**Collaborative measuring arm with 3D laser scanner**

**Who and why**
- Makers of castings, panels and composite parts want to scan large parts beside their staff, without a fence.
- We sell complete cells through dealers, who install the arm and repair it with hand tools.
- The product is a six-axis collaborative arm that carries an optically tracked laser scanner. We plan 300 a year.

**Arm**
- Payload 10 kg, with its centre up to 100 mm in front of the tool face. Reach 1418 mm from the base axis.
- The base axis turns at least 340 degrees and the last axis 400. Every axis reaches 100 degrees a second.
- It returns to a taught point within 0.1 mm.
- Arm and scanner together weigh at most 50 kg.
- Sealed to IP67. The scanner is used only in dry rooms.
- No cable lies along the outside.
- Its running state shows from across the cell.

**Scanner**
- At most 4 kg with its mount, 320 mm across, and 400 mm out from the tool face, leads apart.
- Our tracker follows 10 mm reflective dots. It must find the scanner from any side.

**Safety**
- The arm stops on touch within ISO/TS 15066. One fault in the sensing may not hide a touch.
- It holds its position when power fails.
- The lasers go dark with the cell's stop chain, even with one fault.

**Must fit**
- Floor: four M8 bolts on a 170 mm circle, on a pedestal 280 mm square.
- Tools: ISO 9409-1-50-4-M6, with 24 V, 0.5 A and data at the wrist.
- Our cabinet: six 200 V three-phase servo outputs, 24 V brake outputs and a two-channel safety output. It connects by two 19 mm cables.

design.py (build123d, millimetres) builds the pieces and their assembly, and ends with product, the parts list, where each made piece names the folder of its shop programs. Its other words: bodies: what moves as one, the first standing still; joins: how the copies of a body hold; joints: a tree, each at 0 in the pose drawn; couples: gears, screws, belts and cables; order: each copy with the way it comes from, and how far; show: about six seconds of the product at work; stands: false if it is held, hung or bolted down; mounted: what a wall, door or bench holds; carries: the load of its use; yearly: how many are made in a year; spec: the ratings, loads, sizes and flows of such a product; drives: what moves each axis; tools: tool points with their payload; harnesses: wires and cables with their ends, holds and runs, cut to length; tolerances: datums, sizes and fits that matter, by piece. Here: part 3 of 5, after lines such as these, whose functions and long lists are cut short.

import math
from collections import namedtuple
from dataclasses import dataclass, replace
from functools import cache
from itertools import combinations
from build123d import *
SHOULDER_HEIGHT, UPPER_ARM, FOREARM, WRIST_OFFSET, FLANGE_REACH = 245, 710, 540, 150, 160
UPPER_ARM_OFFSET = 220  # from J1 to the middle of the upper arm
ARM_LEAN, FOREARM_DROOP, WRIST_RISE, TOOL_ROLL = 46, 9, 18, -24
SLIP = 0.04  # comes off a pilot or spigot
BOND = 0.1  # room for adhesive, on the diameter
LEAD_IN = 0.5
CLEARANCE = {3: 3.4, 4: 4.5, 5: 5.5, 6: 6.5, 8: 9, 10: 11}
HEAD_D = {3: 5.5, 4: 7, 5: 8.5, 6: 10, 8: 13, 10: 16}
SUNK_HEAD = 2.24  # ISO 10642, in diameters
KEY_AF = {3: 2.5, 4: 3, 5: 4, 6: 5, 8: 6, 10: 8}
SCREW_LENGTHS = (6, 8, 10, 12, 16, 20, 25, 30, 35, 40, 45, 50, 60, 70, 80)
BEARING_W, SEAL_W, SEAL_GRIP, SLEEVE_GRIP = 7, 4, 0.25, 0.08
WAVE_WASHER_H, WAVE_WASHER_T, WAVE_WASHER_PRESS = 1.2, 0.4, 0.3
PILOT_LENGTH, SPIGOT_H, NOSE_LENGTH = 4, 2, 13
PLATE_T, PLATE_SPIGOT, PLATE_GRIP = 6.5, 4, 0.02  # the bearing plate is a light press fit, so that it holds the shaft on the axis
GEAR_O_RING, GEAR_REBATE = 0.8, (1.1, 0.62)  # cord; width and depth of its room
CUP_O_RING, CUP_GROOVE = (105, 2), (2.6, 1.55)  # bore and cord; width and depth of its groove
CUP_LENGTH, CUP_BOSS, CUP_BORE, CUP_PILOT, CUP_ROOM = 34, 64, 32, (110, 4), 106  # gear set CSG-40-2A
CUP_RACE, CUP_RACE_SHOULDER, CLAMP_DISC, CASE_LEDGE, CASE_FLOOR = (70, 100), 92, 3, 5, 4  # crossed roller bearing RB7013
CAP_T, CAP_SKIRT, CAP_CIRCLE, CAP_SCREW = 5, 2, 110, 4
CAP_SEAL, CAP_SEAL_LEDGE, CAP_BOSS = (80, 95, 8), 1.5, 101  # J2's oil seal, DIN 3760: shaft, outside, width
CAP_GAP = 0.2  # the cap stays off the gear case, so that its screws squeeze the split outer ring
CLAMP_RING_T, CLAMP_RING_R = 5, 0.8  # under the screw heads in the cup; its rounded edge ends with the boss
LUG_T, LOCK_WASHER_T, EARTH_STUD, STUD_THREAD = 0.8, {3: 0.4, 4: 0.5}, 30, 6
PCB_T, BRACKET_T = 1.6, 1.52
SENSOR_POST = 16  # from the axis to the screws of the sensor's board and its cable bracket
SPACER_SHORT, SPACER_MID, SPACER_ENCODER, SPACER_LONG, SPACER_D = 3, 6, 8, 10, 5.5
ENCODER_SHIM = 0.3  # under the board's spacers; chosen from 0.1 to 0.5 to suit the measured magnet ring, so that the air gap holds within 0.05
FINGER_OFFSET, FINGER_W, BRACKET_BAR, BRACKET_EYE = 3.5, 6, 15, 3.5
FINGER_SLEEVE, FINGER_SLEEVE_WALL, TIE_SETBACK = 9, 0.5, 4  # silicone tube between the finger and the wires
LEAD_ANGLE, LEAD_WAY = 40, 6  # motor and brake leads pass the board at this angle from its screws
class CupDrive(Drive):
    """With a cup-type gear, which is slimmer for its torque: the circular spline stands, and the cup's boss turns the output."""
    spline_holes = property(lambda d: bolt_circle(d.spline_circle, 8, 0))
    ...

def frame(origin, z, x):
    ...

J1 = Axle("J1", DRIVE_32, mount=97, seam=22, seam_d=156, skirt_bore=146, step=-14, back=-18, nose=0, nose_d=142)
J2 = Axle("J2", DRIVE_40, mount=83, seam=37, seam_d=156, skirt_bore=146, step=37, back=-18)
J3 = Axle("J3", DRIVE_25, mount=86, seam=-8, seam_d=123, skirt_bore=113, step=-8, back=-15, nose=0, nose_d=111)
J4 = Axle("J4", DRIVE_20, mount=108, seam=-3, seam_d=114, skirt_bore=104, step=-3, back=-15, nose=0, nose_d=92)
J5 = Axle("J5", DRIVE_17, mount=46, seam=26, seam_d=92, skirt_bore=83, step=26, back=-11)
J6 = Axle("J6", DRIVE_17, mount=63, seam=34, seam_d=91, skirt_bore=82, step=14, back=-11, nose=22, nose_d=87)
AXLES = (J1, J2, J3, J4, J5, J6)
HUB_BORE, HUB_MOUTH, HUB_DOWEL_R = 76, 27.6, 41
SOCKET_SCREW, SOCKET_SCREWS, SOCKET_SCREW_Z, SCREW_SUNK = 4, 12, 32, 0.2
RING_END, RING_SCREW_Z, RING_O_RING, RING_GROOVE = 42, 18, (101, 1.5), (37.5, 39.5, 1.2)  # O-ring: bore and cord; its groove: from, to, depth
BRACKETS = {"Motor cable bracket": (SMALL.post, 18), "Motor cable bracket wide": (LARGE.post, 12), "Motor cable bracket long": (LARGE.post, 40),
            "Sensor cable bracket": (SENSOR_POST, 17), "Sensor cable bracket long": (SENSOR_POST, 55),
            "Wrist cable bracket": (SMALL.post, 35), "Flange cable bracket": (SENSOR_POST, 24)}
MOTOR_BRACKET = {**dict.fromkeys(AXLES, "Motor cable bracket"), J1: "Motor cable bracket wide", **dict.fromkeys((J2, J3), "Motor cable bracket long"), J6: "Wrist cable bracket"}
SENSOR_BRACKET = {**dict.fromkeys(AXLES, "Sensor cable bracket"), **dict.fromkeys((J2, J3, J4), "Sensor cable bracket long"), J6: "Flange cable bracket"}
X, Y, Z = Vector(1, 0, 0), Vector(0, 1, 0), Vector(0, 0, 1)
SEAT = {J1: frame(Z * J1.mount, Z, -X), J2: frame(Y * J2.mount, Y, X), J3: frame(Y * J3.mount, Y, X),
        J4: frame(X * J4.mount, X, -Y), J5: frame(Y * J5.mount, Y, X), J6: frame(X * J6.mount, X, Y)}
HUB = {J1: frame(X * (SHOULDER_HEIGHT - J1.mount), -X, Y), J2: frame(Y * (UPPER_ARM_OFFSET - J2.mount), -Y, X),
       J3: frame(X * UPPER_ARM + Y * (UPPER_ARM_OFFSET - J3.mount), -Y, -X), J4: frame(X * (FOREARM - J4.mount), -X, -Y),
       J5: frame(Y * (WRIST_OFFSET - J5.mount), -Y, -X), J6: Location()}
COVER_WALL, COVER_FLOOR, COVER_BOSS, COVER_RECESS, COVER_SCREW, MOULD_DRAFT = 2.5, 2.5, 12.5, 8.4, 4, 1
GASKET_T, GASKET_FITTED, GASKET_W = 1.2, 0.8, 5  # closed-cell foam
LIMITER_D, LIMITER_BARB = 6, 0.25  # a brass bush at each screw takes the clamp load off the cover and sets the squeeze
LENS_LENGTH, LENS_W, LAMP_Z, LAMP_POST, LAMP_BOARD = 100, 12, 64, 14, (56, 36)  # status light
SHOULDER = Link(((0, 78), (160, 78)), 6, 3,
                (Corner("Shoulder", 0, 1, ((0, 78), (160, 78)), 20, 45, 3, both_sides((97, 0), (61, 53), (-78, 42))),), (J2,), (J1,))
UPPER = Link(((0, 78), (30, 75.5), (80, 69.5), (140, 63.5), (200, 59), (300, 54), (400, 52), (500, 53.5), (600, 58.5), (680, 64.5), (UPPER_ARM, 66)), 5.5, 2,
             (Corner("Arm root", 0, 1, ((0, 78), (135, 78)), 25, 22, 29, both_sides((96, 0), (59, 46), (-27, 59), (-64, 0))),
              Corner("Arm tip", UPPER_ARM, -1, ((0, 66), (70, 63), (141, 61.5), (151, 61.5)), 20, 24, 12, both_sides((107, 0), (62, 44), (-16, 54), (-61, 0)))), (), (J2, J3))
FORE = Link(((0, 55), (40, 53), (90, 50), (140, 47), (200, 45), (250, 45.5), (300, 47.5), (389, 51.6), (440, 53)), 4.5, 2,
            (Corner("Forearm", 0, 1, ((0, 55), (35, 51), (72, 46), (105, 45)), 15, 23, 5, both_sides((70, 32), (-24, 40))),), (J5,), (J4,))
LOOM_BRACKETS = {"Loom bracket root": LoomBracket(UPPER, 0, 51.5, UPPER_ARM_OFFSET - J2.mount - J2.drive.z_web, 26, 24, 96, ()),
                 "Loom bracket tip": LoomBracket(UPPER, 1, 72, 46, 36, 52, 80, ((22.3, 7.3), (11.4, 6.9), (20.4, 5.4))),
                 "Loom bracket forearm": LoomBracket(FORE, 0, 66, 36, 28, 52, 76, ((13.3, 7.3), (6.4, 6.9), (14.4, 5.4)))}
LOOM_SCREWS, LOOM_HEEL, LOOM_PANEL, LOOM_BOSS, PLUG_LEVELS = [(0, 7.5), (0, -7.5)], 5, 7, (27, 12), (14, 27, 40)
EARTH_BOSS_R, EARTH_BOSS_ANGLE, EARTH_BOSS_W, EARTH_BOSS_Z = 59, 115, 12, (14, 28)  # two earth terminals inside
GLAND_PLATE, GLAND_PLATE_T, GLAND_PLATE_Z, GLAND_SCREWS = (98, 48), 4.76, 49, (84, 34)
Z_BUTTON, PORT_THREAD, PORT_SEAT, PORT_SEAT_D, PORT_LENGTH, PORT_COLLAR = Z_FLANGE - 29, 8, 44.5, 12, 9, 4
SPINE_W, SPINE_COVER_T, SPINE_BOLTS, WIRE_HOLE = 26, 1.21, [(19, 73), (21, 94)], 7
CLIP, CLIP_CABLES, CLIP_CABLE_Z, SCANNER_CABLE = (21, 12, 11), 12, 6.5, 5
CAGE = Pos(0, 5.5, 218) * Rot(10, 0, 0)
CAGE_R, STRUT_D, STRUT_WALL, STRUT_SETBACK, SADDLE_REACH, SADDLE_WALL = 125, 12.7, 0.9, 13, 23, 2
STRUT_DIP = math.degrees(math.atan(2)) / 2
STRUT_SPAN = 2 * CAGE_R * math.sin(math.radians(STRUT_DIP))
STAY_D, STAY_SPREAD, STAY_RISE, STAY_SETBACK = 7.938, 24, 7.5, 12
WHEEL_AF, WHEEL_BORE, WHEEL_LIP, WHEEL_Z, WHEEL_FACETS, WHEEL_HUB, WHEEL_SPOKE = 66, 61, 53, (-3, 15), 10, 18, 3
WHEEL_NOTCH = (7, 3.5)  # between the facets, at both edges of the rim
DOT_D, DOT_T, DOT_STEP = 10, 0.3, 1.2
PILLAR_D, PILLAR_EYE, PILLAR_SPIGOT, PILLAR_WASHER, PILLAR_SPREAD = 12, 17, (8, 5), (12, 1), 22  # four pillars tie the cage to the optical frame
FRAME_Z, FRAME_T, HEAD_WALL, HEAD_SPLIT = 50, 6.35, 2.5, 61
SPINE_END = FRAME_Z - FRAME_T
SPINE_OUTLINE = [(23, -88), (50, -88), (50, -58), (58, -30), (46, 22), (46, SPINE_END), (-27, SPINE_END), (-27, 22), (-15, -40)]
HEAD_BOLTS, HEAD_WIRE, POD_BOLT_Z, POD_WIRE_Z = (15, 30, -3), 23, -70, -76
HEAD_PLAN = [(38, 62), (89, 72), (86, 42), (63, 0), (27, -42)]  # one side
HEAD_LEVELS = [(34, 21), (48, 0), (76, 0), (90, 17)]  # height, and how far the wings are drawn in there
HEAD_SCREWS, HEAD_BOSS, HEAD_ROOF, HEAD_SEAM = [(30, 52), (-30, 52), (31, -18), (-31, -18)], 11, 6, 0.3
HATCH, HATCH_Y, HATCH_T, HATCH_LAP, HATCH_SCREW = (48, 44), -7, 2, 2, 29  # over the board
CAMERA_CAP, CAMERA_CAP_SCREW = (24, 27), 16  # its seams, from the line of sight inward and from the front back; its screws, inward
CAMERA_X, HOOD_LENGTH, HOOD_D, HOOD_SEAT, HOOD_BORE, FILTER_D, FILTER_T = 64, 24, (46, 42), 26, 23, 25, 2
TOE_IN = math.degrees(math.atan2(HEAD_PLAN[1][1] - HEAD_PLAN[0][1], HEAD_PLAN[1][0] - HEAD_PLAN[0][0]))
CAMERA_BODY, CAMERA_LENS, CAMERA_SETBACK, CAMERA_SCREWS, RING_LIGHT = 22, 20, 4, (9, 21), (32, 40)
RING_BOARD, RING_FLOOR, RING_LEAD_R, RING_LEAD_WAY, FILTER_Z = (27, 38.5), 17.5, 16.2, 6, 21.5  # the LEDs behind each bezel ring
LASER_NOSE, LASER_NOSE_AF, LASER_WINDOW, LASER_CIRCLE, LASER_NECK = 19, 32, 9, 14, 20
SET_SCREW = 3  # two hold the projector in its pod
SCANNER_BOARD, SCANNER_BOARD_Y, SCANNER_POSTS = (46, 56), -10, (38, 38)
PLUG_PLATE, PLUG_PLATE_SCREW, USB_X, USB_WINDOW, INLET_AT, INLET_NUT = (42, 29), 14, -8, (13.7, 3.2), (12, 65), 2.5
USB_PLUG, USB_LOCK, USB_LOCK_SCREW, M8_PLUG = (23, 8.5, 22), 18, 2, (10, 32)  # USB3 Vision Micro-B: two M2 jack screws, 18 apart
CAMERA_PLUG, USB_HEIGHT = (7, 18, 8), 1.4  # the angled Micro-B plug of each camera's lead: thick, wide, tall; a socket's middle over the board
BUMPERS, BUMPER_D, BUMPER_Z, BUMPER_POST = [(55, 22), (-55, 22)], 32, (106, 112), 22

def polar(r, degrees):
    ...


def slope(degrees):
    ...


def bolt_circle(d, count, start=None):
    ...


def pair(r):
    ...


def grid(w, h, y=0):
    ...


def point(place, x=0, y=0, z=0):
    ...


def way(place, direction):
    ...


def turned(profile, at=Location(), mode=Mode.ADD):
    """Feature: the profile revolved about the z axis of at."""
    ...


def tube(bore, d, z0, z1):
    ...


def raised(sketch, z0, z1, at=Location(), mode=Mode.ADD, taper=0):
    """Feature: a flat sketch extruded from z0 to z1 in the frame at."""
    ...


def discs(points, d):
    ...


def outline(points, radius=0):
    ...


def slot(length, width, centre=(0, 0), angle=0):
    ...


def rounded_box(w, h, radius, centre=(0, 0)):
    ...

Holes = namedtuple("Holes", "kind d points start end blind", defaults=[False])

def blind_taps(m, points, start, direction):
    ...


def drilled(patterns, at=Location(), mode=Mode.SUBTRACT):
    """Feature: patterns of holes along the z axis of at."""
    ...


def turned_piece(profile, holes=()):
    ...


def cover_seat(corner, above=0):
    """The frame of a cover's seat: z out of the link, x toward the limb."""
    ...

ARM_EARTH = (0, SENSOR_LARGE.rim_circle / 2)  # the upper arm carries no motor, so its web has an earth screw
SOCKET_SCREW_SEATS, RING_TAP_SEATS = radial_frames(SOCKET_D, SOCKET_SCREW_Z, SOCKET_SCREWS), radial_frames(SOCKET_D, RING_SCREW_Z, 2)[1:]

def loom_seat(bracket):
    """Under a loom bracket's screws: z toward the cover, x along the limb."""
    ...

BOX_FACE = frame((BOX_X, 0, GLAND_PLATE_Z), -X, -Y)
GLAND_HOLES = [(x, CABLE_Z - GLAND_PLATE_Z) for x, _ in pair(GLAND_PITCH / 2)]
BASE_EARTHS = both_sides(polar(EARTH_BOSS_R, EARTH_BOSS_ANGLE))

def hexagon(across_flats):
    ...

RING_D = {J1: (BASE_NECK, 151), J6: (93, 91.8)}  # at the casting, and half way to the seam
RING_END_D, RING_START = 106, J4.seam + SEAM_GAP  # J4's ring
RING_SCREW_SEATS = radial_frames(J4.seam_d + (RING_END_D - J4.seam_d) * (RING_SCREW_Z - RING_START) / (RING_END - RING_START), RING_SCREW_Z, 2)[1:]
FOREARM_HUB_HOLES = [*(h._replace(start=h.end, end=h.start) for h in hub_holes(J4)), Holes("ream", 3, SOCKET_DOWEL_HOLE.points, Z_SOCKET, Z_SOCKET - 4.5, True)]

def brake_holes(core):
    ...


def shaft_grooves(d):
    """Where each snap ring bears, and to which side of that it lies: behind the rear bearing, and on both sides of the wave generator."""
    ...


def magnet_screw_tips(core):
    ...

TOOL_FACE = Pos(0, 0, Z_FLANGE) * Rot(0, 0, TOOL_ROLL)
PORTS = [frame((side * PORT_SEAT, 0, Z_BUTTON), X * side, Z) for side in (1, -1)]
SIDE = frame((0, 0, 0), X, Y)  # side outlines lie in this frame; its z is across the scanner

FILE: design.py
# ================================================================ scanner: cage
def cage_corners():
    """Twelve unit vectors in four rings of three, from the head's end to the adapter's."""
    near = math.degrees(math.asin(STRUT_SPAN / math.sqrt(3) / CAGE_R))
    far = math.degrees(math.acos(math.cos(math.radians(near)) * (math.sqrt(5) - 2)))
    rings = ((near, 90), (far, 30), (180 - far, 90), (180 - near, 30))
    return [Vector(*polar(polar(1, down)[1], start + 120 * k), polar(1, down)[0]) for down, start in rings for k in range(3)]


NODES = cage_corners()
NEIGHBOURS = [(a, b) for a, b in combinations(range(12), 2) if NODES[a].dot(NODES[b]) > 0.4]
STAYED = (0, 6)  # two stays pass either side of the laser cluster in place of one strut
STRUTS = [ends for ends in NEIGHBOURS if ends not in (STAYED, (0, 3), (0, 4))]  # none crosses a camera
PILLAR_STRUTS = [(0, 1), (0, 2)]


def strut_frame(a, b):
    middle = (NODES[a] + NODES[b]) * CAGE_R / 2
    return frame(middle, NODES[b] - NODES[a], middle)


def wheel_frame(k):
    ends = STAYED if k in STAYED else next(ends for ends in NEIGHBOURS if k in ends)
    toward = NODES[sum(ends) - k]
    return frame(NODES[k] * CAGE_R, NODES[k], toward - NODES[k] * toward.dot(NODES[k]))


PILLARS = [frame(point(strut, z=z), Z, way(strut, Z)) for strut in (strut_frame(*ends) for ends in PILLAR_STRUTS) for z in (PILLAR_SPREAD, -PILLAR_SPREAD)]  # at their eyes
PILLAR_FOOT = FRAME_Z - PILLARS[0].position.Z
PILLAR_TAP = Holes("tap", 4, [(0, 0)], PILLAR_FOOT - PILLAR_SPIGOT[1], PILLAR_FOOT + 7, True)
PILLAR_BORE = Holes("drill", STRUT_D + 2 * BOND, [(0, 0)], PILLAR_EYE / 2, -PILLAR_EYE / 2)


def pillar_blank():
    spigot, eye = PILLAR_SPIGOT[0] - SLIP / 2, PILLAR_EYE / 2
    return turned_piece([(0, PILLAR_TAP.start), (spigot, PILLAR_TAP.start, LEAD_IN), (spigot, PILLAR_FOOT), (PILLAR_D, PILLAR_FOOT), (PILLAR_D, -eye),
                         (PILLAR_EYE, -eye, LEAD_IN), (PILLAR_EYE, eye, 1), (0, eye)])


def make_cage_pillar():
    """A strut is bonded in its eye; its spigot stands in a reamed hole of the optical frame."""
    with BuildPart() as piece:
        add(pillar_blank())
        drilled([PILLAR_TAP])
        drilled([PILLAR_BORE], SIDE)
    return piece.part


def make_strut():
    """Struts and stays are carbon fibre tube, whose length hardly changes with warmth."""
    return turned_piece(tube(STRUT_D - 2 * STRUT_WALL, STRUT_D, STRUT_SETBACK - STRUT_SPAN / 2, STRUT_SPAN / 2 - STRUT_SETBACK))


def make_stay():
    return turned_piece(tube(STAY_D - 2 * STRUT_WALL, STAY_D, STAY_SETBACK - STRUT_SPAN / 2, STRUT_SPAN / 2 - STAY_SETBACK))


def saddle_section(d, depth=12):
    """Round on top, with flanks that open downward."""
    (x, y), flare = polar(d / 2, 3), depth * slope(3)
    with BuildSketch() as sketch:
        with BuildLine():
            ThreePointArc((x, y), (0, d / 2), (-x, y))
            Polyline((-x, y), (-x - flare, y - depth), (x + flare, y - depth), (x, y))
        make_face()
    return sketch.sketch


SADDLES = [Rot(0, 0, 72 * k) * Rot(0, STRUT_DIP, 0) * frame((0, 0, 0), X, Y) for k in range(5)]
WHEEL_MIDDLE = sum(WHEEL_Z) / 2
FACETS = [Rot(0, 0, 360 * k / WHEEL_FACETS) * Pos(WHEEL_AF / 2, 0, WHEEL_Z[0]) * Rot(0, -MOULD_DRAFT, 0) * frame(Z * (WHEEL_MIDDLE + 0.5 - WHEEL_Z[0]), X, Y)
          for k in range(WHEEL_FACETS)]


def dot_frames(code):
    return [Pos(0, 0, WHEEL_Z[1] - 1), *(facet * Pos((int(digit) - 2) * DOT_STEP, 0) for facet, digit in zip(FACETS, code))]


def rim_notches(r, apex, opens, mode):
    """Feature: a vee at each corner of the rim, from the radius r outward; it opens up (1) or down (-1) from its apex."""
    wide, high = WHEEL_NOTCH
    vee = outline([(0, 0), (opens * wide, opens * 2 * high), (-opens * wide, opens * 2 * high)])
    for k in range(WHEEL_FACETS):
        raised(vee, 0, 10, Rot(0, 0, 360 * (k + 0.5) / WHEEL_FACETS) * Pos(r, 0, apex) * Rot(0, -3 * MOULD_DRAFT, 0) * SIDE, mode)


@cache
def wheel_outside():
    """A faceted rim on five spokes round a node, drawn on below its underside."""
    low, high = WHEEL_Z
    with BuildPart() as piece:
        for saddle in SADDLES:
            raised(saddle_section(STRUT_D + 2 * SADDLE_WALL), 2, 40, saddle)
        turned([(0, -30), (2 * SADDLE_REACH + 1, -30), (2 * SADDLE_REACH - 2, high), (0, high)], mode=Mode.INTERSECT)
        turned([(0, -30), (WHEEL_HUB + 1.6, -30), (WHEEL_HUB, high - 1, 0.5), (0, high - 1)])
        add([wheel_spokes(-20, WHEEL_Z[1] - 2), wheel_rim()])
    return piece.part


def wheel_spokes(thick_at, thin_at):
    with BuildPart() as piece:
        with BuildSketch(Plane.XY.offset(thick_at)):
            with PolarLocations(WHEEL_BORE / 4 + 4, 5):
                Rectangle(WHEEL_BORE / 2 - 6, WHEEL_SPOKE + 0.6)
        extrude(amount=thin_at - thick_at, taper=MOULD_DRAFT)
    return piece.part


def wheel_rim():
    low, high = WHEEL_Z
    with BuildPart() as piece:
        with BuildSketch(Plane.XY.offset(low - 1)):
            RegularPolygon(WHEEL_AF / 2 + slope(MOULD_DRAFT), WHEEL_FACETS, major_radius=False, rotation=180 / WHEEL_FACETS)
        extrude(amount=high - low + 2, taper=MOULD_DRAFT)
        turned([(WHEEL_LIP - 2, low - 1), (WHEEL_AF + 7, low - 1), (WHEEL_AF + 7, high - 8), (WHEEL_AF - 3, high), (WHEEL_LIP, high)], mode=Mode.INTERSECT)
        rim_notches(WHEEL_BORE / 2 + 1.5, high - 5.5, 1, Mode.SUBTRACT)
    return piece.part


def wheel_underside(d=WHEEL_AF + 20):
    """All that lies under the wheel: the rim's plane, and the cone of the struts."""
    low, foot = WHEEL_Z[0], SADDLE_REACH + 1
    return turned_piece([(0, -45), (d, -45), (d, low), (WHEEL_LIP - 3.5, low), (2 * foot, low - foot * slope(STRUT_DIP)), (4, low - 2 * slope(STRUT_DIP)), (0, low - 2 * slope(STRUT_DIP))])


@cache
def wheel_hollows():
    """The room under the rim's lip, the node's core, the five saddles' beds, and the notches for the stays and between the facets."""
    with BuildPart() as piece:
        turned([(WHEEL_LIP - 3, WHEEL_Z[0] - 2), (WHEEL_BORE, WHEEL_Z[0] - 2), (WHEEL_BORE - 1, WHEEL_Z[1] - 2.5, 1), (WHEEL_LIP - 3, WHEEL_Z[1] - 2.5)])
        add(wheel_spokes(WHEEL_Z[1], -20), mode=Mode.SUBTRACT)
        turned([(0, -30), (WHEEL_HUB - 3, -30), (WHEEL_HUB - 4.6, WHEEL_Z[1] - 3.5), (0, WHEEL_Z[1] - 3.5)])
        for saddle in SADDLES:
            raised(saddle_section(STRUT_D + 2 * BOND, 14), 2.5, 45, saddle)
        for side in (1, -1):
            stay = SADDLES[0] * Pos(side * STAY_SPREAD, STAY_RISE, 0)
            raised(saddle_section(STAY_D + 2 * BOND, 8), STAY_SETBACK - 0.5, 40, stay)
            raised(outline(grid(12, 16, STAY_D / 2 + BOND - 8)), STAY_SETBACK - 0.5, 40, stay * Pos(side * 6, 0))
        rim_notches(WHEEL_BORE / 2 - 1.5, WHEEL_Z[0] + WHEEL_NOTCH[1], -1, Mode.ADD)
    return piece.part


def make_target_wheel():
    with BuildPart() as piece:
        add(wheel_outside())
        add(wheel_underside(), mode=Mode.SUBTRACT)
        add(wheel_hollows(), mode=Mode.SUBTRACT)
    return piece.part


def make_target_dot():
    return turned_piece(tube(0, DOT_D, 0, DOT_T))


# ================================================================ scanner: optical head
def head_front(x):
    return HEAD_PLAN[0][1] + max(abs(x) - HEAD_PLAN[0][0], 0) * slope(TOE_IN)


# z along the line of sight, x away from the frame
EYES = [Pos(x, head_front(x), HEAD_SPLIT) * Rot(0, 0, math.copysign(TOE_IN, x)) * frame((0, 0, 0), Y, Z) for x in (CAMERA_X, -CAMERA_X)]
LASER_EYE = frame((0, head_front(0), HEAD_SPLIT), Y, Z)
OPTIC_FEET = [frame((-CAMERA_BODY / 2, 0, -back), -X, Z) for back in CAMERA_SCREWS]

OPTIC_HOLES = [tuple((eye * foot).position)[:2] for eye in (*EYES, LASER_EYE) for foot in OPTIC_FEET]
CAP_SIDES = {"right": 1, "left": -1}
CAP_HOLES = {side: [tuple(point(eye, 0, -side * CAMERA_CAP_SCREW, -back))[:2] for back in CAMERA_SCREWS] for side, eye in zip(CAP_SIDES.values(), EYES)}
BOARD_HOLES, PILLAR_HOLES = grid(*SCANNER_POSTS, SCANNER_BOARD_Y), [tuple(pillar.position)[:2] for pillar in PILLARS]
HATCH_HOLES, RING_LEAD_HOLE = [(x, HATCH_Y) for x, _ in pair(HATCH_SCREW)], Holes("drill", RING_LEAD_WAY, [(RING_LEAD_R, 0)], RING_FLOOR, -HEAD_WALL - 0.5)
FRAME_HOLES = [Holes("drill", CLEARANCE[3], [*OPTIC_HOLES, *HEAD_SCREWS], FRAME_T, 0), Holes("drill", CLEARANCE[4], grid(*HEAD_BOLTS), FRAME_T, 0),
               Holes("drill", WIRE_HOLE, [(0, HEAD_WIRE)], FRAME_T, 0), Holes("tap", 3, [*BOARD_HOLES, *CAP_HOLES[1], *CAP_HOLES[-1]], FRAME_T, 0),
               Holes("ream", PILLAR_SPIGOT[0], PILLAR_HOLES, FRAME_T, 0)]


PLUG_FACE = frame((0, HEAD_PLAN[-1][1] + HEAD_WALL + 1, 0), -Y, X)  # the optical frame's rear edge; its y is the cage's z
PLUG_PLATE_TAPS = blind_taps(3, [(x, FRAME_Z - FRAME_T / 2) for x, _ in pair(PLUG_PLATE_SCREW)], 0, -1)
USB_AT = (USB_X, FRAME_Z + SPACER_MID + PCB_T + USB_HEIGHT)
USB_LOCK_TAPS = Holes("tap", USB_LOCK_SCREW, [(USB_X + x, USB_AT[1]) for x, _ in pair(USB_LOCK / 2)], BRACKET_T, 0)


def plug_plate_outline(play=0):
    return rounded_box(*(size + 2 * play for size in PLUG_PLATE), 2 + play, (0, SPINE_END + PLUG_PLATE[1] / 2 - 0.5))


def plug_plate_blank():
    with BuildPart() as piece:
        raised(plug_plate_outline(), 0, BRACKET_T)
        for opening in (discs(PLUG_PLATE_TAPS.points, CLEARANCE[3]), discs([INLET_AT], PORT_THREAD + 0.2), rounded_box(*USB_WINDOW, 0.8, USB_AT)):
            raised(opening, 0, BRACKET_T, mode=Mode.SUBTRACT)
    return piece.part


def make_plug_plate():
    with BuildPart() as piece:
        add(plug_plate_blank())
        drilled([USB_LOCK_TAPS])
    return piece.part


def make_camera_plug():
    """z = 0 is its shoulder, and the cable leaves along y; the shell that latches in the socket is left out"""
    thick, wide, tall = CAMERA_PLUG
    with BuildPart() as piece:
        raised(rounded_box(thick, wide, 1.5), 0, tall)
    return piece.part


def make_usb_plug():
    """z = 0 is the plate that its two jack screws draw it against; its shell ends at the socket's mouth"""
    wide, high, length = USB_PLUG
    with BuildPart() as piece:
        raised(rounded_box(12.2, 1.8, 0.5), -1, 0)
        raised(slot(wide, high), 0, length / 2)
        raised(rounded_box(USB_LOCK - 6, high, 2), length / 2, length)
        turned([(0, length), (SCANNER_CABLE + 3, length), (SCANNER_CABLE + 1, length + 8), (0, length + 8)])
        for at in pair(USB_LOCK / 2):
            turned([(0, -BRACKET_T), (USB_LOCK_SCREW, -BRACKET_T, 0.2), (USB_LOCK_SCREW, length / 2), (4.5, length / 2), (4.5, length, 0.5), (0, length)], Pos(at))
    return piece.part


def make_supply_plug():
    """Its coupling nut screws onto the M8 socket; z = 0 is the socket's collar."""
    d, length = M8_PLUG
    return turned_piece([(PORT_THREAD, 0), (d, 0, 0.3), (d, 9, 0.5), (d - 2, 9), (d - 2, 10), (d - 0.5, 10), (d - 0.5, length - 10), (SCANNER_CABLE + 1, length),
                         (0, length), (0, 5.5), (PORT_THREAD, 5.5)])


def make_socket_nut():
    with BuildPart() as piece:
        raised(hexagon(10), 0, INLET_NUT)
        turned(tube(0, PORT_THREAD, 0, INLET_NUT), mode=Mode.SUBTRACT)
    return piece.part


def head_plan(drawn_in, wall=0):
    nose, tip, wing, flank, tail = HEAD_PLAN
    side = [nose, (tip[0] - drawn_in, head_front(tip[0] - drawn_in)), (wing[0] - drawn_in, wing[1]), (flank[0] - drawn_in / 2, flank[1]), tail]
    with BuildSketch() as sketch:
        Polygon(*side[::-1], *[(-x, y) for x, y in side], align=None)
        if wall:
            offset(amount=-wall, kind=Kind.INTERSECTION)
    return sketch.sketch


@cache
def head_body(wall=0):
    (z0, in0), *middle, (z1, in1) = HEAD_LEVELS
    with BuildPart() as piece:
        loft([Pos(0, 0, z) * head_plan(drawn_in, wall) for z, drawn_in in ((z0 + wall, in0 - wall), *middle, (z1 - wall, in1 - wall))], ruled=True)
    return piece.part


@cache
def head_walls():
    with BuildPart() as piece:
        add(head_body())
        add(head_body(HEAD_WALL).split(Plane.XY.offset(HEAD_LEVELS[-1][0] - HEAD_ROOF), Keep.BOTTOM), mode=Mode.SUBTRACT)
    return piece.part


def cap_room(play=0):
    """What lies beyond the seams of the right camera's cap."""
    inward, back = (size + play for size in CAMERA_CAP)
    with BuildPart() as room:
        raised(outline(grid(100, 100, 50 - inward)), -back, 10, EYES[0])
    return room.part


def head_shell(keep, boss_from, boss_to):
    with BuildPart() as piece:
        add(head_walls())
        add([cap_room(HEAD_SEAM), cap_room(HEAD_SEAM).mirror(Plane.YZ)], mode=Mode.SUBTRACT)
        turned(tube(0, LASER_NECK + 1, -2 * HEAD_WALL, 1), LASER_EYE, Mode.SUBTRACT)
        raised(plug_plate_outline(HEAD_SEAM), 0, 2 * HEAD_WALL, PLUG_FACE, Mode.SUBTRACT)
        split(bisect_by=Plane.XY.offset(HEAD_SPLIT), keep=keep)
        raised(discs(HEAD_SCREWS, HEAD_BOSS), boss_from, boss_to)
    return piece.part


def make_head_tray():
    floor, (front, _), (back, _) = HEAD_LEVELS[0][0], *SPINE_OUTLINE[5:7]
    with BuildPart() as piece:
        add(head_shell(Keep.BOTTOM, floor + 1, SPINE_END))
        raised(rounded_box(SPINE_W + 2, front - back + 2, 1, (0, (front + back) / 2)), floor, floor + HEAD_WALL, mode=Mode.SUBTRACT)
        raised(discs(HEAD_SCREWS, CLEARANCE[3]), floor, SPINE_END, mode=Mode.SUBTRACT)
        raised(discs(PILLAR_HOLES, PILLAR_WASHER[0] + 1), floor, floor + HEAD_WALL, mode=Mode.SUBTRACT)
    return piece.part


def make_head_cover():
    """The outer half of the head. It carries nothing that measures: the cage's pillars pass through it freely."""
    roof = HEAD_LEVELS[-1][0]
    with BuildPart() as piece:
        add(head_shell(Keep.TOP, FRAME_Z, roof - 1))
        raised(discs(HEAD_SCREWS, 2.3), FRAME_Z, FRAME_Z + 12, mode=Mode.SUBTRACT)
        for at in BUMPERS:
            turned([(0, roof - 6), (BUMPER_POST, roof - 6), (BUMPER_POST, BUMPER_Z[0]), (BUMPER_POST - 8, BUMPER_Z[0]), (BUMPER_POST - 8, roof), (0, roof)], Pos(at))
        for opening in (discs(PILLAR_HOLES, PILLAR_D + 1), rounded_box(*HATCH, 3, (0, HATCH_Y)), discs(HATCH_HOLES, 2.3)):
            raised(opening, roof - HEAD_ROOF, roof, mode=Mode.SUBTRACT)
    return piece.part


def make_head_hatch():
    roof = HEAD_LEVELS[-1][0]
    with BuildPart() as piece:
        raised(rounded_box(*(size + 2 * HATCH_LAP for size in HATCH), 5, (0, HATCH_Y)), roof, roof + HATCH_T)
        raised(slot(2 * HATCH_SCREW + 9, 9, (0, HATCH_Y)), roof, roof + HATCH_T)
        raised(rounded_box(*(size - 2 * HEAD_SEAM for size in HATCH), 3, (0, HATCH_Y)), roof - 1, roof)
        raised(discs(HATCH_HOLES, CLEARANCE[3]), roof, roof + HATCH_T, mode=Mode.SUBTRACT)
    return piece.part


def make_camera_cap(side):
    """Slides off with its hood along the line of sight, and bares the camera and its screws inside the bonded cage."""
    floor = HEAD_LEVELS[0][0]
    with BuildPart() as piece:
        add(head_walls())
        add(cap_room(), mode=Mode.INTERSECT)
        raised(discs(CAP_HOLES[1], HEAD_BOSS - 2), floor + 1, SPINE_END)
        raised(discs(CAP_HOLES[1], CLEARANCE[3]), floor, SPINE_END, mode=Mode.SUBTRACT)
        turned(tube(0, HOOD_SEAT, -HEAD_WALL - 1, 1), EYES[0], Mode.SUBTRACT)
        raised(slot(2 * RING_LEAD_WAY, RING_LEAD_WAY, (RING_LEAD_R - RING_LEAD_WAY / 2, 0)), -HEAD_WALL - 1, 1, EYES[0], Mode.SUBTRACT)
        if side < 0:
            mirror(about=Plane.YZ, mode=Mode.REPLACE)
    return piece.part


def make_bumper():
    return turned_piece([(0, BUMPER_Z[0]), (BUMPER_D, BUMPER_Z[0], 1), (BUMPER_D, BUMPER_Z[1], 2), (0, BUMPER_Z[1])])


def frame_plan():
    """Its wings end along the cameras' lines of sight, so that the caps slide past them."""
    beside = [tuple(point(EYES[0], 0, y, z))[:2] for z, y in grid(2 * CAMERA_CAP[1], 20, 16)]
    with BuildSketch() as sketch:
        add(head_plan(HEAD_LEVELS[0][1] / 2, HEAD_WALL + 1))
        for side in (1, -1):
            Polygon(*[(side * x, y) for x, y in beside][::-side], align=None, mode=Mode.SUBTRACT)
    return sketch.sketch


def make_optical_frame():
    with BuildPart() as piece:
        raised(frame_plan(), 0, FRAME_T)
        drilled(FRAME_HOLES)
        drilled([PLUG_PLATE_TAPS], Pos(0, 0, -SPINE_END) * PLUG_FACE)
    return piece.part


def optic_body():
    """Feature: the square case of a camera or laser module, with two M3 threads in its foot."""
    raised(rounded_box(CAMERA_BODY, CAMERA_BODY, 2), -CAMERA_SETBACK - CAMERA_BODY, -CAMERA_SETBACK)
    for foot in OPTIC_FEET:
        turned(tube(0, 3, -5, 0), foot, Mode.SUBTRACT)


def make_camera():
    front = HOOD_LENGTH - 6
    with BuildPart() as piece:
        optic_body()
        turned([(0, -CAMERA_SETBACK), (CAMERA_LENS, -CAMERA_SETBACK), (CAMERA_LENS, front, 1), (CAMERA_LENS - 4, front), (0, front - 2)])
    return piece.part


def make_laser_cluster():
    with BuildPart() as piece:
        optic_body()
        turned(tube(0, LASER_NECK, -CAMERA_SETBACK, 1))
        raised(hexagon(LASER_NOSE_AF), 0.5, LASER_NOSE, taper=4)
        raised(discs(bolt_circle(LASER_CIRCLE, 3), LASER_WINDOW), LASER_NOSE - 2, LASER_NOSE, mode=Mode.SUBTRACT)
    return piece.part


def make_camera_hood():
    seat, step, well = HOOD_SEAT - 2 * BOND, HOOD_LENGTH - FILTER_T, RING_BOARD[1]
    return turned_piece([(HOOD_BORE, -3), (seat, -3, LEAD_IN), (seat, 0), (HOOD_D[0], 0), (HOOD_D[0], 10), (HOOD_D[1], HOOD_LENGTH),
                         (RING_LIGHT[1], HOOD_LENGTH), (RING_LIGHT[1], step), (well, step), (well, RING_FLOOR), (HOOD_BORE, RING_FLOOR)], [RING_LEAD_HOLE])


def make_ring_board():
    return turned_piece(tube(RING_BOARD[0] + 2 * BOND, RING_BOARD[1] - 2 * BOND, 0, PCB_T))


def make_lens_baffle():
    """Holds the filter, and keeps the ring's light out of the lens."""
    stem, head, under = RING_BOARD[0], RING_LIGHT[0], FILTER_Z - 1.2
    return turned_piece([(HOOD_BORE, RING_FLOOR), (stem, RING_FLOOR, 0.3), (stem, under), (head, under), (head, HOOD_LENGTH, 0.3),
                         (FILTER_D, HOOD_LENGTH, 0.3), (FILTER_D, FILTER_Z), (HOOD_BORE, FILTER_Z)])


def make_filter():
    return turned_piece([(0, 0), (FILTER_D - BOND, 0, LEAD_IN), (FILTER_D - BOND, FILTER_T), (0, FILTER_T)])


def make_bezel_ring():
    """The diffuser over the ring of LEDs."""
    return turned_piece(tube(RING_LIGHT[0] + 4 * BOND, RING_LIGHT[1] - 4 * BOND, 0, FILTER_T))


# ================================================================ standard parts
def make_cap_screw(m, length):
    with BuildPart() as piece:
        turned([(0, -length), (m, -length, 0.12 * m), (m, 0), (HEAD_D[m], 0), (HEAD_D[m], m, 0.1 * m), (0, m)])
        raised(hexagon(KEY_AF[m]), 0.45 * m, m, mode=Mode.SUBTRACT)
    return piece.part


def make_button_screw(m, length):
    head, height = 0.95 * m, 0.55 * m
    with BuildPart() as piece:
        with BuildSketch(Plane.XZ):
            with BuildLine():
                crown = RadiusArc((0.4 * m, height), (head, 0.15 * height), 1.1 * m)
                Polyline(crown @ 1, (head, 0), (m / 2, 0), (m / 2, 0.12 * m - length), (0.38 * m, -length), (0, -length), (0, height), crown @ 0)
            make_face()
        revolve(axis=Axis.Z)
        raised(hexagon(KEY_AF[m] - 0.5), 0.35 * height, height, mode=Mode.SUBTRACT)
    return piece.part


def make_sunk_screw(m, length):
    head = SUNK_HEAD * m
    with BuildPart() as piece:
        turned([(0, -length), (m, -length, 0.1 * m), (m, (m - head) / 2), (head, 0), (0, 0)])
        raised(hexagon(KEY_AF[m] - 0.5), -0.44 * m, 0, mode=Mode.SUBTRACT)
    return piece.part


def make_tapping_screw(length):
    with BuildPart() as piece:
        turned([(0, -length), (2.9, -length, 1), (2.9, 0), (5.6, 0), (5.6, 2.2, 0.8), (0, 2.2)])
        for angle in (0, 90):
            raised(slot(3, 0.7, angle=angle), 0.8, 2.2, mode=Mode.SUBTRACT)
    return piece.part


def make_set_screw(m, length):
    with BuildPart() as piece:
        turned([(0, -length), (m, -length, 0.12 * m), (m, 0, 0.2), (0, 0)])
        raised(hexagon(m / 2), -0.4 * length, 0, mode=Mode.SUBTRACT)
    return piece.part


def make_dowel(d, length):
    return turned_piece([(0, 0), (d, 0, 0.3), (d, length, 0.3), (0, length)])


def make_earth_stud():
    with BuildPart() as piece:
        raised(hexagon(5), 0, EARTH_STUD, Rot(0, 0, LEAD_ANGLE))
        turned([(0, -STUD_THREAD), (3, -STUD_THREAD, 0.3), (3, 0), (0, 0)])
        turned(tube(0, 3, EARTH_STUD - STUD_THREAD, EARTH_STUD), mode=Mode.SUBTRACT)
    return piece.part


def make_limiter():
    bore, barb = CLEARANCE[COVER_SCREW], COVER_FLOOR - 1
    return turned_piece([(bore, -GASKET_FITTED), (LIMITER_D, -GASKET_FITTED), (LIMITER_D, barb - 1), (LIMITER_D + LIMITER_BARB, barb), (LIMITER_D, barb),
                         (LIMITER_D, COVER_FLOOR), (bore, COVER_FLOOR)])


def make_lock_washer(m):
    t = LOCK_WASHER_T[m]
    return turned_piece(tube(m + 0.2, 2 * m, 0, t), [Holes("drill", 1, bolt_circle(2 * m, 9), 0, t)])


def make_pillar_washer():
    return turned_piece(tube(4.3, PILLAR_WASHER[0], 0, PILLAR_WASHER[1]))


def make_shim():
    return turned_piece(tube(3.05, 6, 0, ENCODER_SHIM))


def make_spacer(length):
    return turned_piece(tube(3.2, SPACER_D, 0, length))


# ================================================================ where the links stand
def link_frame(origin, limb, barrel):
    return frame(origin, limb.cross(barrel), limb)


def elevated(degrees):
    return Vector(polar(1, degrees)[0], 0, polar(1, degrees)[1])


AT_SHOULDER = link_frame(Z * SHOULDER_HEIGHT, -Z, -Y)
AT_UPPER = link_frame(Z * SHOULDER_HEIGHT - Y * UPPER_ARM_OFFSET, elevated(90 + ARM_LEAN), Y)
AT_ELBOW = link_frame(point(AT_UPPER, UPPER_ARM, UPPER_ARM_OFFSET), elevated(-FOREARM_DROOP), -Y)
AT_FORE = link_frame(point(AT_ELBOW, FOREARM), -elevated(-FOREARM_DROOP), -Y)
AT_WRIST = link_frame(point(AT_FORE, 0, WRIST_OFFSET), elevated(WRIST_RISE), Y)
AT_FLANGE = AT_WRIST * SEAT[J6] * Rot(0, 0, 180)
AT_TOOL = AT_FLANGE * TOOL_FACE
AT_CAGE = AT_TOOL * CAGE
CHAIN = [("base", Location()), ("shoulder", AT_SHOULDER), ("upper arm", AT_UPPER), ("elbow", AT_ELBOW), ("forearm", AT_FORE), ("wrist", AT_WRIST), ("flange", AT_FLANGE)]
Ends = namedtuple("Ends", "carrier seat turner hub")


def ends_of(axle):
    """The body that carries a drive and the one on its output, with the drive's frame in each. The elbow carries both J3 and J4."""
    k = AXLES.index(axle)
    (carrier, a), (turner, b) = CHAIN[k:k + 2][::-1 if axle is J3 else 1]
    return Ends(carrier, a * SEAT[axle], turner, b * HUB[axle])


# ================================================================ copies, joins and the order of assembly
PLACES, BODIES, JOINS, ORDER, EARTHS, LOOM_TIES = {}, {name: [] for name, _ in CHAIN}, [], [], {}, {}
FLIP = Rot(180, 0, 0)


def up(z):
    return Pos(0, 0, z)


def place(piece, body, at):
    """Enters a copy of a piece and gives its name."""
    PLACES.setdefault(piece, []).append(at)
    BODIES.setdefault(body, []).append(f"{piece}-{len(PLACES[piece])}")
    return BODIES[body][-1]


def put(steps, names, direction=None, travel=60):
    steps.append({"put": names, "from": direction, "travel": travel} if direction is not None else {"put": names})


def fit(steps, piece, body, at, direction=None, travel=60, join=None):
    """Places one copy and puts it on, from a direction in its own frame."""
    name = place(piece, body, at)
    put(steps, [name], None if direction is None else way(at, direction), travel)
    if join:
        JOINS.append([name, *join])
    return name


def fit_all(steps, piece, body, at, points, travel=60, direction=Z):
    """Copies on a pattern; they point and come from one side of the frame at."""
    names = [place(piece, body, at * Pos(p) * (FLIP if direction.Z < 0 else Location())) for p in points]
    put(steps, names, way(at, direction), travel)
    return names


def put_group(steps, name, group, direction, travel):
    steps.append({"group": name, "steps": group})
    put(steps, ["@" + name], direction, travel)


def cap_screw(m, grip, kind="Screw"):
    """The shortest screw of class 12.9 that engages one and a half diameters beyond its grip. Thread locker secures it, and seals the holes that reach the grease."""
    return f"{kind} M{m}x{next(n for n in SCREW_LENGTHS if n >= grip + 1.5 * m)}"


def stud_foot(axle):
    return ends_of(axle).seat * Pos(*axle.drive.earth, axle.drive.z_brake) * FLIP


def fit_earth_screw(steps, body, face):
    """A screw and toothed washer of their own, over the harness's ring lug."""
    fit(steps, "Lock washer", body, face * up(LUG_T), Z)
    fit(steps, "Screw M3x6", body, face * up(LUG_T + LOCK_WASHER_T[3]), Z)


def fit_casting_earth(body, face):
    """On a casting the face is masked from the paint, and the toothed washer bites into it from under the lug. Gives the washer and the lug's seat."""
    washer, seat = fit(ORDER, "Lock washer M4", body, face, Z), face * up(LOCK_WASHER_T[4])
    fit(ORDER, "Screw M4x8", body, seat * up(LUG_T), Z)
    return washer, seat


def fit_bearing(steps, axle, z, side, shaft):
    c, (body, seat, _, _) = axle.drive.core, ends_of(axle)
    inner, outer = place(f"Bearing inner {c.name}", f"{axle.name} rotor", seat * up(z)), place(f"Bearing outer {c.name}", body, seat * up(z))
    put(steps, [inner, outer], way(seat, side), 90)
    JOINS.append([inner, shaft, "press"])
    return outer


def fit_snap_ring(steps, axle, groove, shaft):
    z, side = shaft_grooves(axle.drive)[groove]
    at = ends_of(axle).seat * up(z if side > 0 else z - axle.drive.core.snap.t)
    fit(steps, f"Snap ring {axle.drive.core.name}", f"{axle.name} rotor", at, Z if z > 0 else -Z, 70, (shaft, "snap"))


def fit_o_ring(steps, body, at, bore, side, cord=GEAR_O_RING):
    fit(steps, f"O-ring {bore}x{cord}", body, at, side)


def build_rotor(axle, named):
    d, seat, body, steps = axle.drive, ends_of(axle).seat, f"{axle.name} rotor", []
    shaft = named["shaft"] = fit(steps, f"Rotor shaft {d.kit}", body, seat)
    named["rotor"] = fit(steps, f"Rotor {d.size}", body, seat, -Z, 80, (shaft, "glue"))
    fit_bearing(steps, axle, 0, Z, shaft)
    return steps


def fit_finger_sleeve(steps, body, at, bracket):
    """Gives the sleeve, and where the harness is tied on it."""
    tip = at * up(BRACKETS[bracket.rpartition("-")[0]][1])
    return fit(steps, "Finger sleeve", body, tip, Z, 15, (bracket, "press")), tip * up(-TIE_SETBACK)


def fit_magnet(steps, axle):
    """The ring is bonded to its hub on the bench; the set screws are reached between it and the brake."""
    c, body, at, bonded = axle.drive.core, f"{axle.name} rotor", ends_of(axle).seat * up(axle.drive.z_magnet), []
    hub = fit(bonded, f"Magnet hub {c.name}", body, at)
    fit(bonded, f"Magnet ring {c.name}", body, at, -Z, 20, (hub, "glue"))
    for tip in magnet_screw_tips(c):
        fit(bonded, "Set screw", body, at * tip * up(SET_SCREW), Z, 20)
    put_group(steps, f"{axle.name} magnet", bonded, way(at, -Z), 20)


def build_motor(axle, named):
    """Housing, motor, brake and encoder, built on the bench."""
    d, c, (body, seat, _, _), spinning, steps = axle.drive, axle.drive.core, ends_of(axle), f"{axle.name} rotor", []
    housing = fit(steps, f"Motor housing {d.size}", body, seat)
    fit(steps, f"Lip seal {c.name}", body, seat * up(NOSE_LENGTH - SEAL_W), Z, 20, (housing, "press"))
    named["stator"] = fit(steps, f"Stator {d.size}", body, seat, -Z, 60, (housing, "glue"))
    fit(steps, f"Wave washer {c.name}", body, seat * up(BEARING_W + WAVE_WASHER_H) * FLIP, Z)
    put_group(steps, spinning, build_rotor(axle, named), way(seat, -Z), 130)
    lined = []
    plate = fit(lined, f"Bearing plate {d.size}", body, seat)
    fit(lined, "Lead grommet", body, seat * Pos(*d.lead, d.z_wall), Z, 20, (plate, "press"))
    put_group(steps, f"{axle.name} plate", lined, way(seat, -Z), 60)
    JOINS.append([plate, housing, "press"])
    named["stud"] = fit(steps, "Earth stud", body, stud_foot(axle), Z)
    fit_all(steps, cap_screw(3, PLATE_T), body, seat * up(d.z_brake), d.plate_holes, direction=-Z)
    JOINS.append([fit_bearing(steps, axle, d.z_bearing, -Z, named["shaft"]), plate, "glue"])
    fit_snap_ring(steps, axle, 0, named["shaft"])
    fit(steps, f"Brake hub {d.brake}", spinning, seat * up(d.z_brake), -Z, 30, (named["shaft"], "glue"))
    named["brake"], disc = place(f"Brake {d.brake}", body, seat * up(d.z_brake)), place(f"Brake disc {d.brake}", spinning, seat * up(d.z_brake))
    put(steps, [named["brake"], disc], way(seat, -Z))
    fit_all(steps, cap_screw(3, c.brake_length, "Button screw"), body, seat * up(d.z_back), brake_holes(c), direction=-Z)
    fit_magnet(steps, axle)
    posts, foot = pair(c.post), seat * up(d.z_bracket) * Rot(0, 180, 0)
    fit_all(steps, "Shim", body, seat * up(d.z_back), posts, direction=-Z)
    fit_all(steps, f"Spacer {SPACER_ENCODER}", body, seat * up(d.z_back - ENCODER_SHIM), posts, direction=-Z)
    named["encoder"] = fit(steps, f"Encoder board {c.name}", body, seat * up(d.z_board) * FLIP, Z)
    fit_all(steps, f"Spacer {SPACER_SHORT}", body, seat * up(d.z_board - PCB_T), posts, direction=-Z)
    named["motor bracket"] = fit(steps, MOTOR_BRACKET[axle], body, foot, Z)
    fit_all(steps, "Screw M3x20", body, seat * up(d.z_bracket - BRACKET_T), posts, direction=-Z)
    named["back"] = fit_finger_sleeve(steps, body, foot, named["motor bracket"])
    fit_earth_screw(steps, body, stud_foot(axle) * up(EARTH_STUD))
    fit_snap_ring(steps, axle, 1, named["shaft"])
    return steps


def fit_generator(axle, named):
    """On the shaft's flat, between two snap rings; retaining compound takes up the play."""
    named["generator"] = fit(ORDER, f"Wave generator {axle.drive.size}", f"{axle.name} rotor", ends_of(axle).seat, Z, 70, (named["shaft"], "glue"))
    fit_snap_ring(ORDER, axle, 2, named["shaft"])


def fit_sensor_board(axle, named, board, spacer, screw):
    _, _, output, hub = ends_of(axle)
    face, posts = hub * up(axle.drive.z_link), pair(SENSOR_POST)
    bracket = fit(ORDER, SENSOR_BRACKET[axle], output, face, Z)
    fit_all(ORDER, f"Spacer {spacer}", output, face * up(BRACKET_T), posts)
    named["sensor board"] = fit(ORDER, board, output, face * up(BRACKET_T + spacer), Z)
    fit_all(ORDER, screw, output, face * up(BRACKET_T + spacer + PCB_T), posts)
    named["front"] = fit_finger_sleeve(ORDER, output, face, bracket)


def fit_hat_gear(axle, named):
    """The bought unit goes on first. The wave generator then enters by the flexspline's open end, and turns slowly while the unit's screws are drawn up crosswise;
    the circular spline is clocked from the shaft, within 0.03. The output flange closes the grease room."""
    d, (body, seat, output, hub), steps, sealed = axle.drive, ends_of(axle), [], []
    fit_o_ring(ORDER, body, seat * up(d.flange_t + GEAR_REBATE[1] / 2), d.brim_bore, Z)
    named["flexspline"] = fit(steps, f"Flexspline {d.size}", body, seat)
    put(steps, [place(f"Outer race {d.size}", body, seat), place(f"Inner race {d.size}", output, hub)], way(seat, Z))
    named["spline"] = fit(steps, f"Circular spline {d.size}", output, hub, Z)
    put_group(ORDER, f"{axle.name} gear", steps, way(seat, Z), 90)
    fit_generator(axle, named)
    fit_all(ORDER, cap_screw(d.screw, d.z_race + d.race_w), body, seat * up(d.z_race + d.race_w), d.holes, 110)
    fit_o_ring(ORDER, output, hub * up(d.z_output - GEAR_REBATE[1] / 2), d.spline_bore, Z)
    named["flange"] = fit_output_flange(sealed, axle)
    put_group(ORDER, f"{axle.name} output", sealed, way(hub, Z), 40)
    grip = d.output_t - d.screw - 0.5
    fit_all(ORDER, cap_screw(d.screw, grip + d.spline_w), output, hub * up(d.z_output + grip), d.spline_holes)


def fit_cup_gear(axle, named):
    """Stacked on the output flange, and lowered over the wave generator open end first. The screws that hold the drive clamp case and circular spline."""
    d, (body, seat, output, hub), steps = axle.drive, ends_of(axle), []
    fit_generator(axle, named)
    fit_o_ring(ORDER, body, seat * up(d.flange_t - CUP_GROOVE[1] / 2), CUP_O_RING[0], Z, CUP_O_RING[1])
    named["flange"] = fit_output_flange(steps, axle)
    outer, inner = place(f"Outer race {d.size}", body, seat), place(f"Inner race {d.size}", output, hub)
    put(steps, [outer, inner], way(seat, -Z))
    JOINS.append([inner, named["flange"], "press"])
    fit(steps, "Gear case", body, seat, -Z)
    fit(steps, "Clamp disc", output, hub, -Z)
    named["flexspline"] = fit(steps, f"Flexspline {d.size}", output, hub, -Z)
    floor = d.z_output - d.brim_t - CLAMP_RING_T
    fit(steps, "Clamp ring", output, hub * up(floor), -Z)
    fit_all(steps, cap_screw(10, d.z_seal - floor), output, hub * up(floor), d.spline_holes, 90, -Z)
    fit_o_ring(steps, body, seat * up(d.z_case + GEAR_REBATE[1] / 2), CUP_PILOT[0], -Z)
    named["spline"] = fit(steps, f"Circular spline {d.size}", body, seat, -Z)
    put_group(ORDER, f"{axle.name} gear", steps, way(seat, Z), 90)
    fit_all(ORDER, cap_screw(d.screw, d.z_race + CASE_FLOOR), body, seat * up(d.z_race + CASE_FLOOR), d.holes, 110)
    fit_o_ring(ORDER, body, seat * up(d.z_cap - CAP_GAP - LEAD_IN - GEAR_REBATE[0] / 2), CUP_RACE[1], Z)
    sealed = []
    cap = fit(sealed, "Bearing cap", body, seat)
    fit(sealed, "Oil seal", body, seat * up(d.z_cap + CAP_SEAL_LEDGE + CAP_SEAL[2]) * FLIP, -Z, 20, (cap, "press"))
    put_group(ORDER, f"{axle.name} cap", sealed, way(seat, Z), 60)
    fit_all(ORDER, cap_screw(CAP_SCREW, CAP_T + CAP_GAP), body, seat * up(d.z_cap + CAP_T), d.cap_holes)


def fit_output_flange(steps, axle):
    d, (_, _, output, hub) = axle.drive, ends_of(axle)
    flange = fit(steps, f"Output flange {d.size}", output, hub)
    fit(steps, f"Lip seal {d.front.name}", output, hub * up(d.z_seal + SEAL_W) * FLIP, Z, 20, (flange, "press"))
    return flange


def build_sensor(axle, named):
    """The gauges are bonded on bare steel and oven cured, and the sensor is calibrated as a unit, for torque, tilt and warmth, before it goes into the arm."""
    s, (_, _, output, hub), steps = axle.drive.sensor, ends_of(axle), []
    sensor, face = fit(steps, f"Torque sensor {s.name}", output, hub * up(axle.drive.z_sensor)), hub * up(axle.drive.z_link)
    fit(steps, f"Dowel {s.dowel}x{4 * s.dowel - 4}", output, face * Pos(*s.dowel_hole[0], 1.5 - 2 * s.dowel), Z, 30, (sensor, "press"))
    named["foil"] = fit(steps, f"Gauge foil {s.name}", output, face, Z, 30, (sensor, "glue"))
    return steps


def fit_forearm_hub():
    _, _, body, at = ends_of(J4)
    steps = []
    hub = fit(steps, "Forearm hub", body, at)
    fit(steps, "Dowel 3x8", body, at * Pos(HUB_DOWEL_R, 0, FOREARM_HUB_HOLES[-1].end), Z, 20, (hub, "press"))
    put_group(ORDER, "forearm hub", steps, way(at, Z), 60)
    fit_link_screws(J4)


def fit_drive(axle, casting):
    """Motor, gear, output bearing, torque sensor and its board, onto the casting that carries them."""
    d, s, (body, seat, output, hub), named = axle.drive, axle.drive.sensor, ends_of(axle), {}
    fit(ORDER, "Dowel 3x8", body, seat * Pos(*d.dowel_hole[0], -4.5), Z, 60, (casting, "press"))
    put_group(ORDER, f"{axle.name} motor", build_motor(axle, named), way(seat, Z), 130)
    (fit_cup_gear if isinstance(d, CupDrive) else fit_hat_gear)(axle, named)
    fit(ORDER, f"Cable sleeve {d.kit}", output, hub, Z, 200, (named["flange"], "press"))
    dowels = fit_all(ORDER, "Dowel {}x{}".format(*s.hub_dowel), output, hub * up(d.z_sensor - s.hub_dowel[1] / 2), s.hub_dowels)
    JOINS.extend([dowel, named["flange"], "press"] for dowel in dowels)
    put_group(ORDER, f"{axle.name} sensor", build_sensor(axle, named), way(hub, Z), 60)
    grip = s.t - s.screw - 0.5
    fit_all(ORDER, cap_screw(s.screw, grip + 1), output, hub * up(d.z_sensor + grip), s.hub_holes)
    if axle is J4:
        fit_forearm_hub()
    if axle is not J6:
        fit_sensor_board(axle, named, "Sensor board", SPACER_SHORT, "Screw M3x12")
    if axle in RING_D:
        fit(ORDER, f"{axle.name} ring", body, seat, Z, 130, (casting, "glue"))
    return named


def fit_gap_seal(steps, axle, link):
    _, _, body, hub = ends_of(axle)
    fit(steps, f"Gap seal {axle.seam_d}", body, hub * up(axle.seam), -Z, 20, (link, "press"))


def fit_link_screws(axle):
    """The screws from a link's web into the sensor; they come in by the open cover seat, and a straight driver reaches each."""
    d, s, (_, _, body, hub) = axle.drive, axle.drive.sensor, ends_of(axle)
    names = [place(cap_screw(s.screw, s.web), body, hub * Pos(*p, d.z_web)) for p in s.rim_holes]
    if axle is not J2:
        return put(ORDER, names, way(hub, Z), 170)
    for name, p in zip(names, s.rim_holes):  # the heads are wider than the driver, and pass the seat's rim nearer the axis
        ORDER.append({"put": [name], "path": [way(hub, Z) * 30, way(hub, p) * -0.3, way(hub, Z) * 120]})


def fit_loom_brackets(steps, link, body, at):
    """Each goes in by the open cover seat, tongue first; a straight driver reaches its screws from there."""
    for piece, b in LOOM_BRACKETS.items():
        if b.link is link:
            seat, side = at * loom_seat(b), 1 if b.windows else -1  # the loom lies on the side that it comes from
            name = place(piece, body, seat)
            tip = seat * frame((b.reach, 0, b.height - BRACKET_T / 2 - side * (FINGER_OFFSET + BRACKET_T / 2)), X, Y * side)
            sleeved = [{"put": [name]}]
            LOOM_TIES[piece] = fit(sleeved, "Finger sleeve", body, tip, Z, 15, (name, "press")), tip * Pos(0, -1, -TIE_SETBACK)
            steps += [{"group": piece.lower(), "steps": sleeved}, {"put": ["@" + piece.lower()], "path": [way(seat, Z) * 7, way(seat, -X) * 95, way(seat, Z) * 130]}]
            fit_all(steps, "Screw M4x8", body, seat * up(BRACKET_T), LOOM_SCREWS, 130)

def fit_link(axle, piece, at):
    steps, (_, _, body, hub) = [], ends_of(axle)
    link = fit(steps, piece, body, at)
    for sealed in (J2, J3) if axle is J2 else (axle,):
        fit_gap_seal(steps, sealed, link)
    if axle is J2:
        fit_loom_brackets(steps, UPPER, body, at)
    put_group(ORDER, f"{body} with seal", steps, way(hub, Z), 120)
    fit_link_screws(axle)
    return link


def fit_forearm():
    """The socket goes onto the hub, and its screws are driven from outside while the ring is slid forward. It comes off the same way, with the whole wrist."""
    steps, (_, _, body, hub) = [], ends_of(J4)
    link = fit(steps, "Forearm", body, AT_FORE)
    fit_loom_brackets(steps, FORE, body, AT_FORE)
    fit_o_ring(steps, body, hub * up(sum(RING_GROOVE[:2]) / 2), RING_O_RING[0], -Z, RING_O_RING[1])
    ring = fit(steps, "J4 ring", body, hub, -Z)
    put_group(ORDER, "forearm with ring", steps, way(hub, Z), 120)
    for seat in SOCKET_SCREW_SEATS:
        fit(ORDER, f"Sunk screw M{SOCKET_SCREW}x12", body, hub * seat * up(-SCREW_SUNK), Z, 20)
        ORDER[-1]["aside"] = {ring: way(hub, Z) * (RING_END - RING_START)}
    for seat in RING_SCREW_SEATS:
        fit(ORDER, "Sunk screw M3x8", body, hub * seat * up(-SCREW_SUNK), Z, 20)
    return link


def build_arm():
    named = {J1: fit_drive(J1, fit(ORDER, "Base", "base", Location()))}
    named[J2] = fit_drive(J2, fit_link(J1, "Shoulder housing", AT_SHOULDER))
    fit_link(J2, "Upper arm", AT_UPPER)
    EARTHS["upper arm"] = fit_casting_earth("upper arm", ends_of(J2).hub * Pos(*ARM_EARTH, J2.drive.z_web))
    first = len(ORDER)
    elbow = fit(ORDER, "Elbow housing", "elbow", AT_ELBOW)
    fit(ORDER, f"Gap seal {J4.seam_d}", "elbow", ends_of(J4).seat * up(RING_START) * FLIP, -Z, 20, (elbow, "press"))
    named[J3], named[J4] = fit_drive(J3, elbow), fit_drive(J4, elbow)
    steps, ORDER[first:] = ORDER[first:], []
    put_group(ORDER, "elbow with drives", steps, Y, 130)
    fit_link_screws(J3)
    named[J5] = fit_drive(J5, fit_forearm())
    named[J6] = fit_drive(J6, fit_link(J5, "Wrist housing", AT_WRIST))
    fit_link(J6, "Flange housing", AT_FLANGE)
    fit_sensor_board(J6, named[J6], "Tool board", SPACER_LONG, "Screw M3x20")
    for piece, port in zip(("Wrist button", "Tool socket"), PORTS):
        fit(ORDER, piece, "flange", AT_FLANGE * port, Z, 15)
    return named


GLANDS = [BOX_FACE * Pos(*p, GLAND_PLATE_T) for p in GLAND_HOLES]
SQUEEZED = up((GASKET_FITTED - GASKET_T) / 2)


def fit_cable_entry():
    for name, at in zip(("supply", "arm"), BASE_EARTHS[::-1]):
        EARTHS[name] = fit_casting_earth("base", Pos(*at, EARTH_BOSS_Z[0]) * FLIP)
    fit(ORDER, "Box gasket", "base", BOX_FACE * up(-GASKET_FITTED) * SQUEEZED, Z)
    fit(ORDER, "Gland plate", "base", BOX_FACE, Z)
    fit_all(ORDER, "Lock washer M4", "base", BOX_FACE * up(GLAND_PLATE_T), grid(*GLAND_SCREWS))  # they earth the plate, and with it the cables' screens
    fit_all(ORDER, "Button screw M4x12", "base", BOX_FACE * up(GLAND_PLATE_T + LOCK_WASHER_T[4]), grid(*GLAND_SCREWS))
    for cable, at in zip(("Power cable", "Signal cable"), GLANDS):
        gland = fit(ORDER, "Gland", "base", at, Z)
        fit(ORDER, cable, "base", at, Z, 60, (gland, "clamp"))


AT_LAMP = AT_SHOULDER * cover_seat(SHOULDER.corners[0], GASKET_FITTED + LAMP_Z - PCB_T)
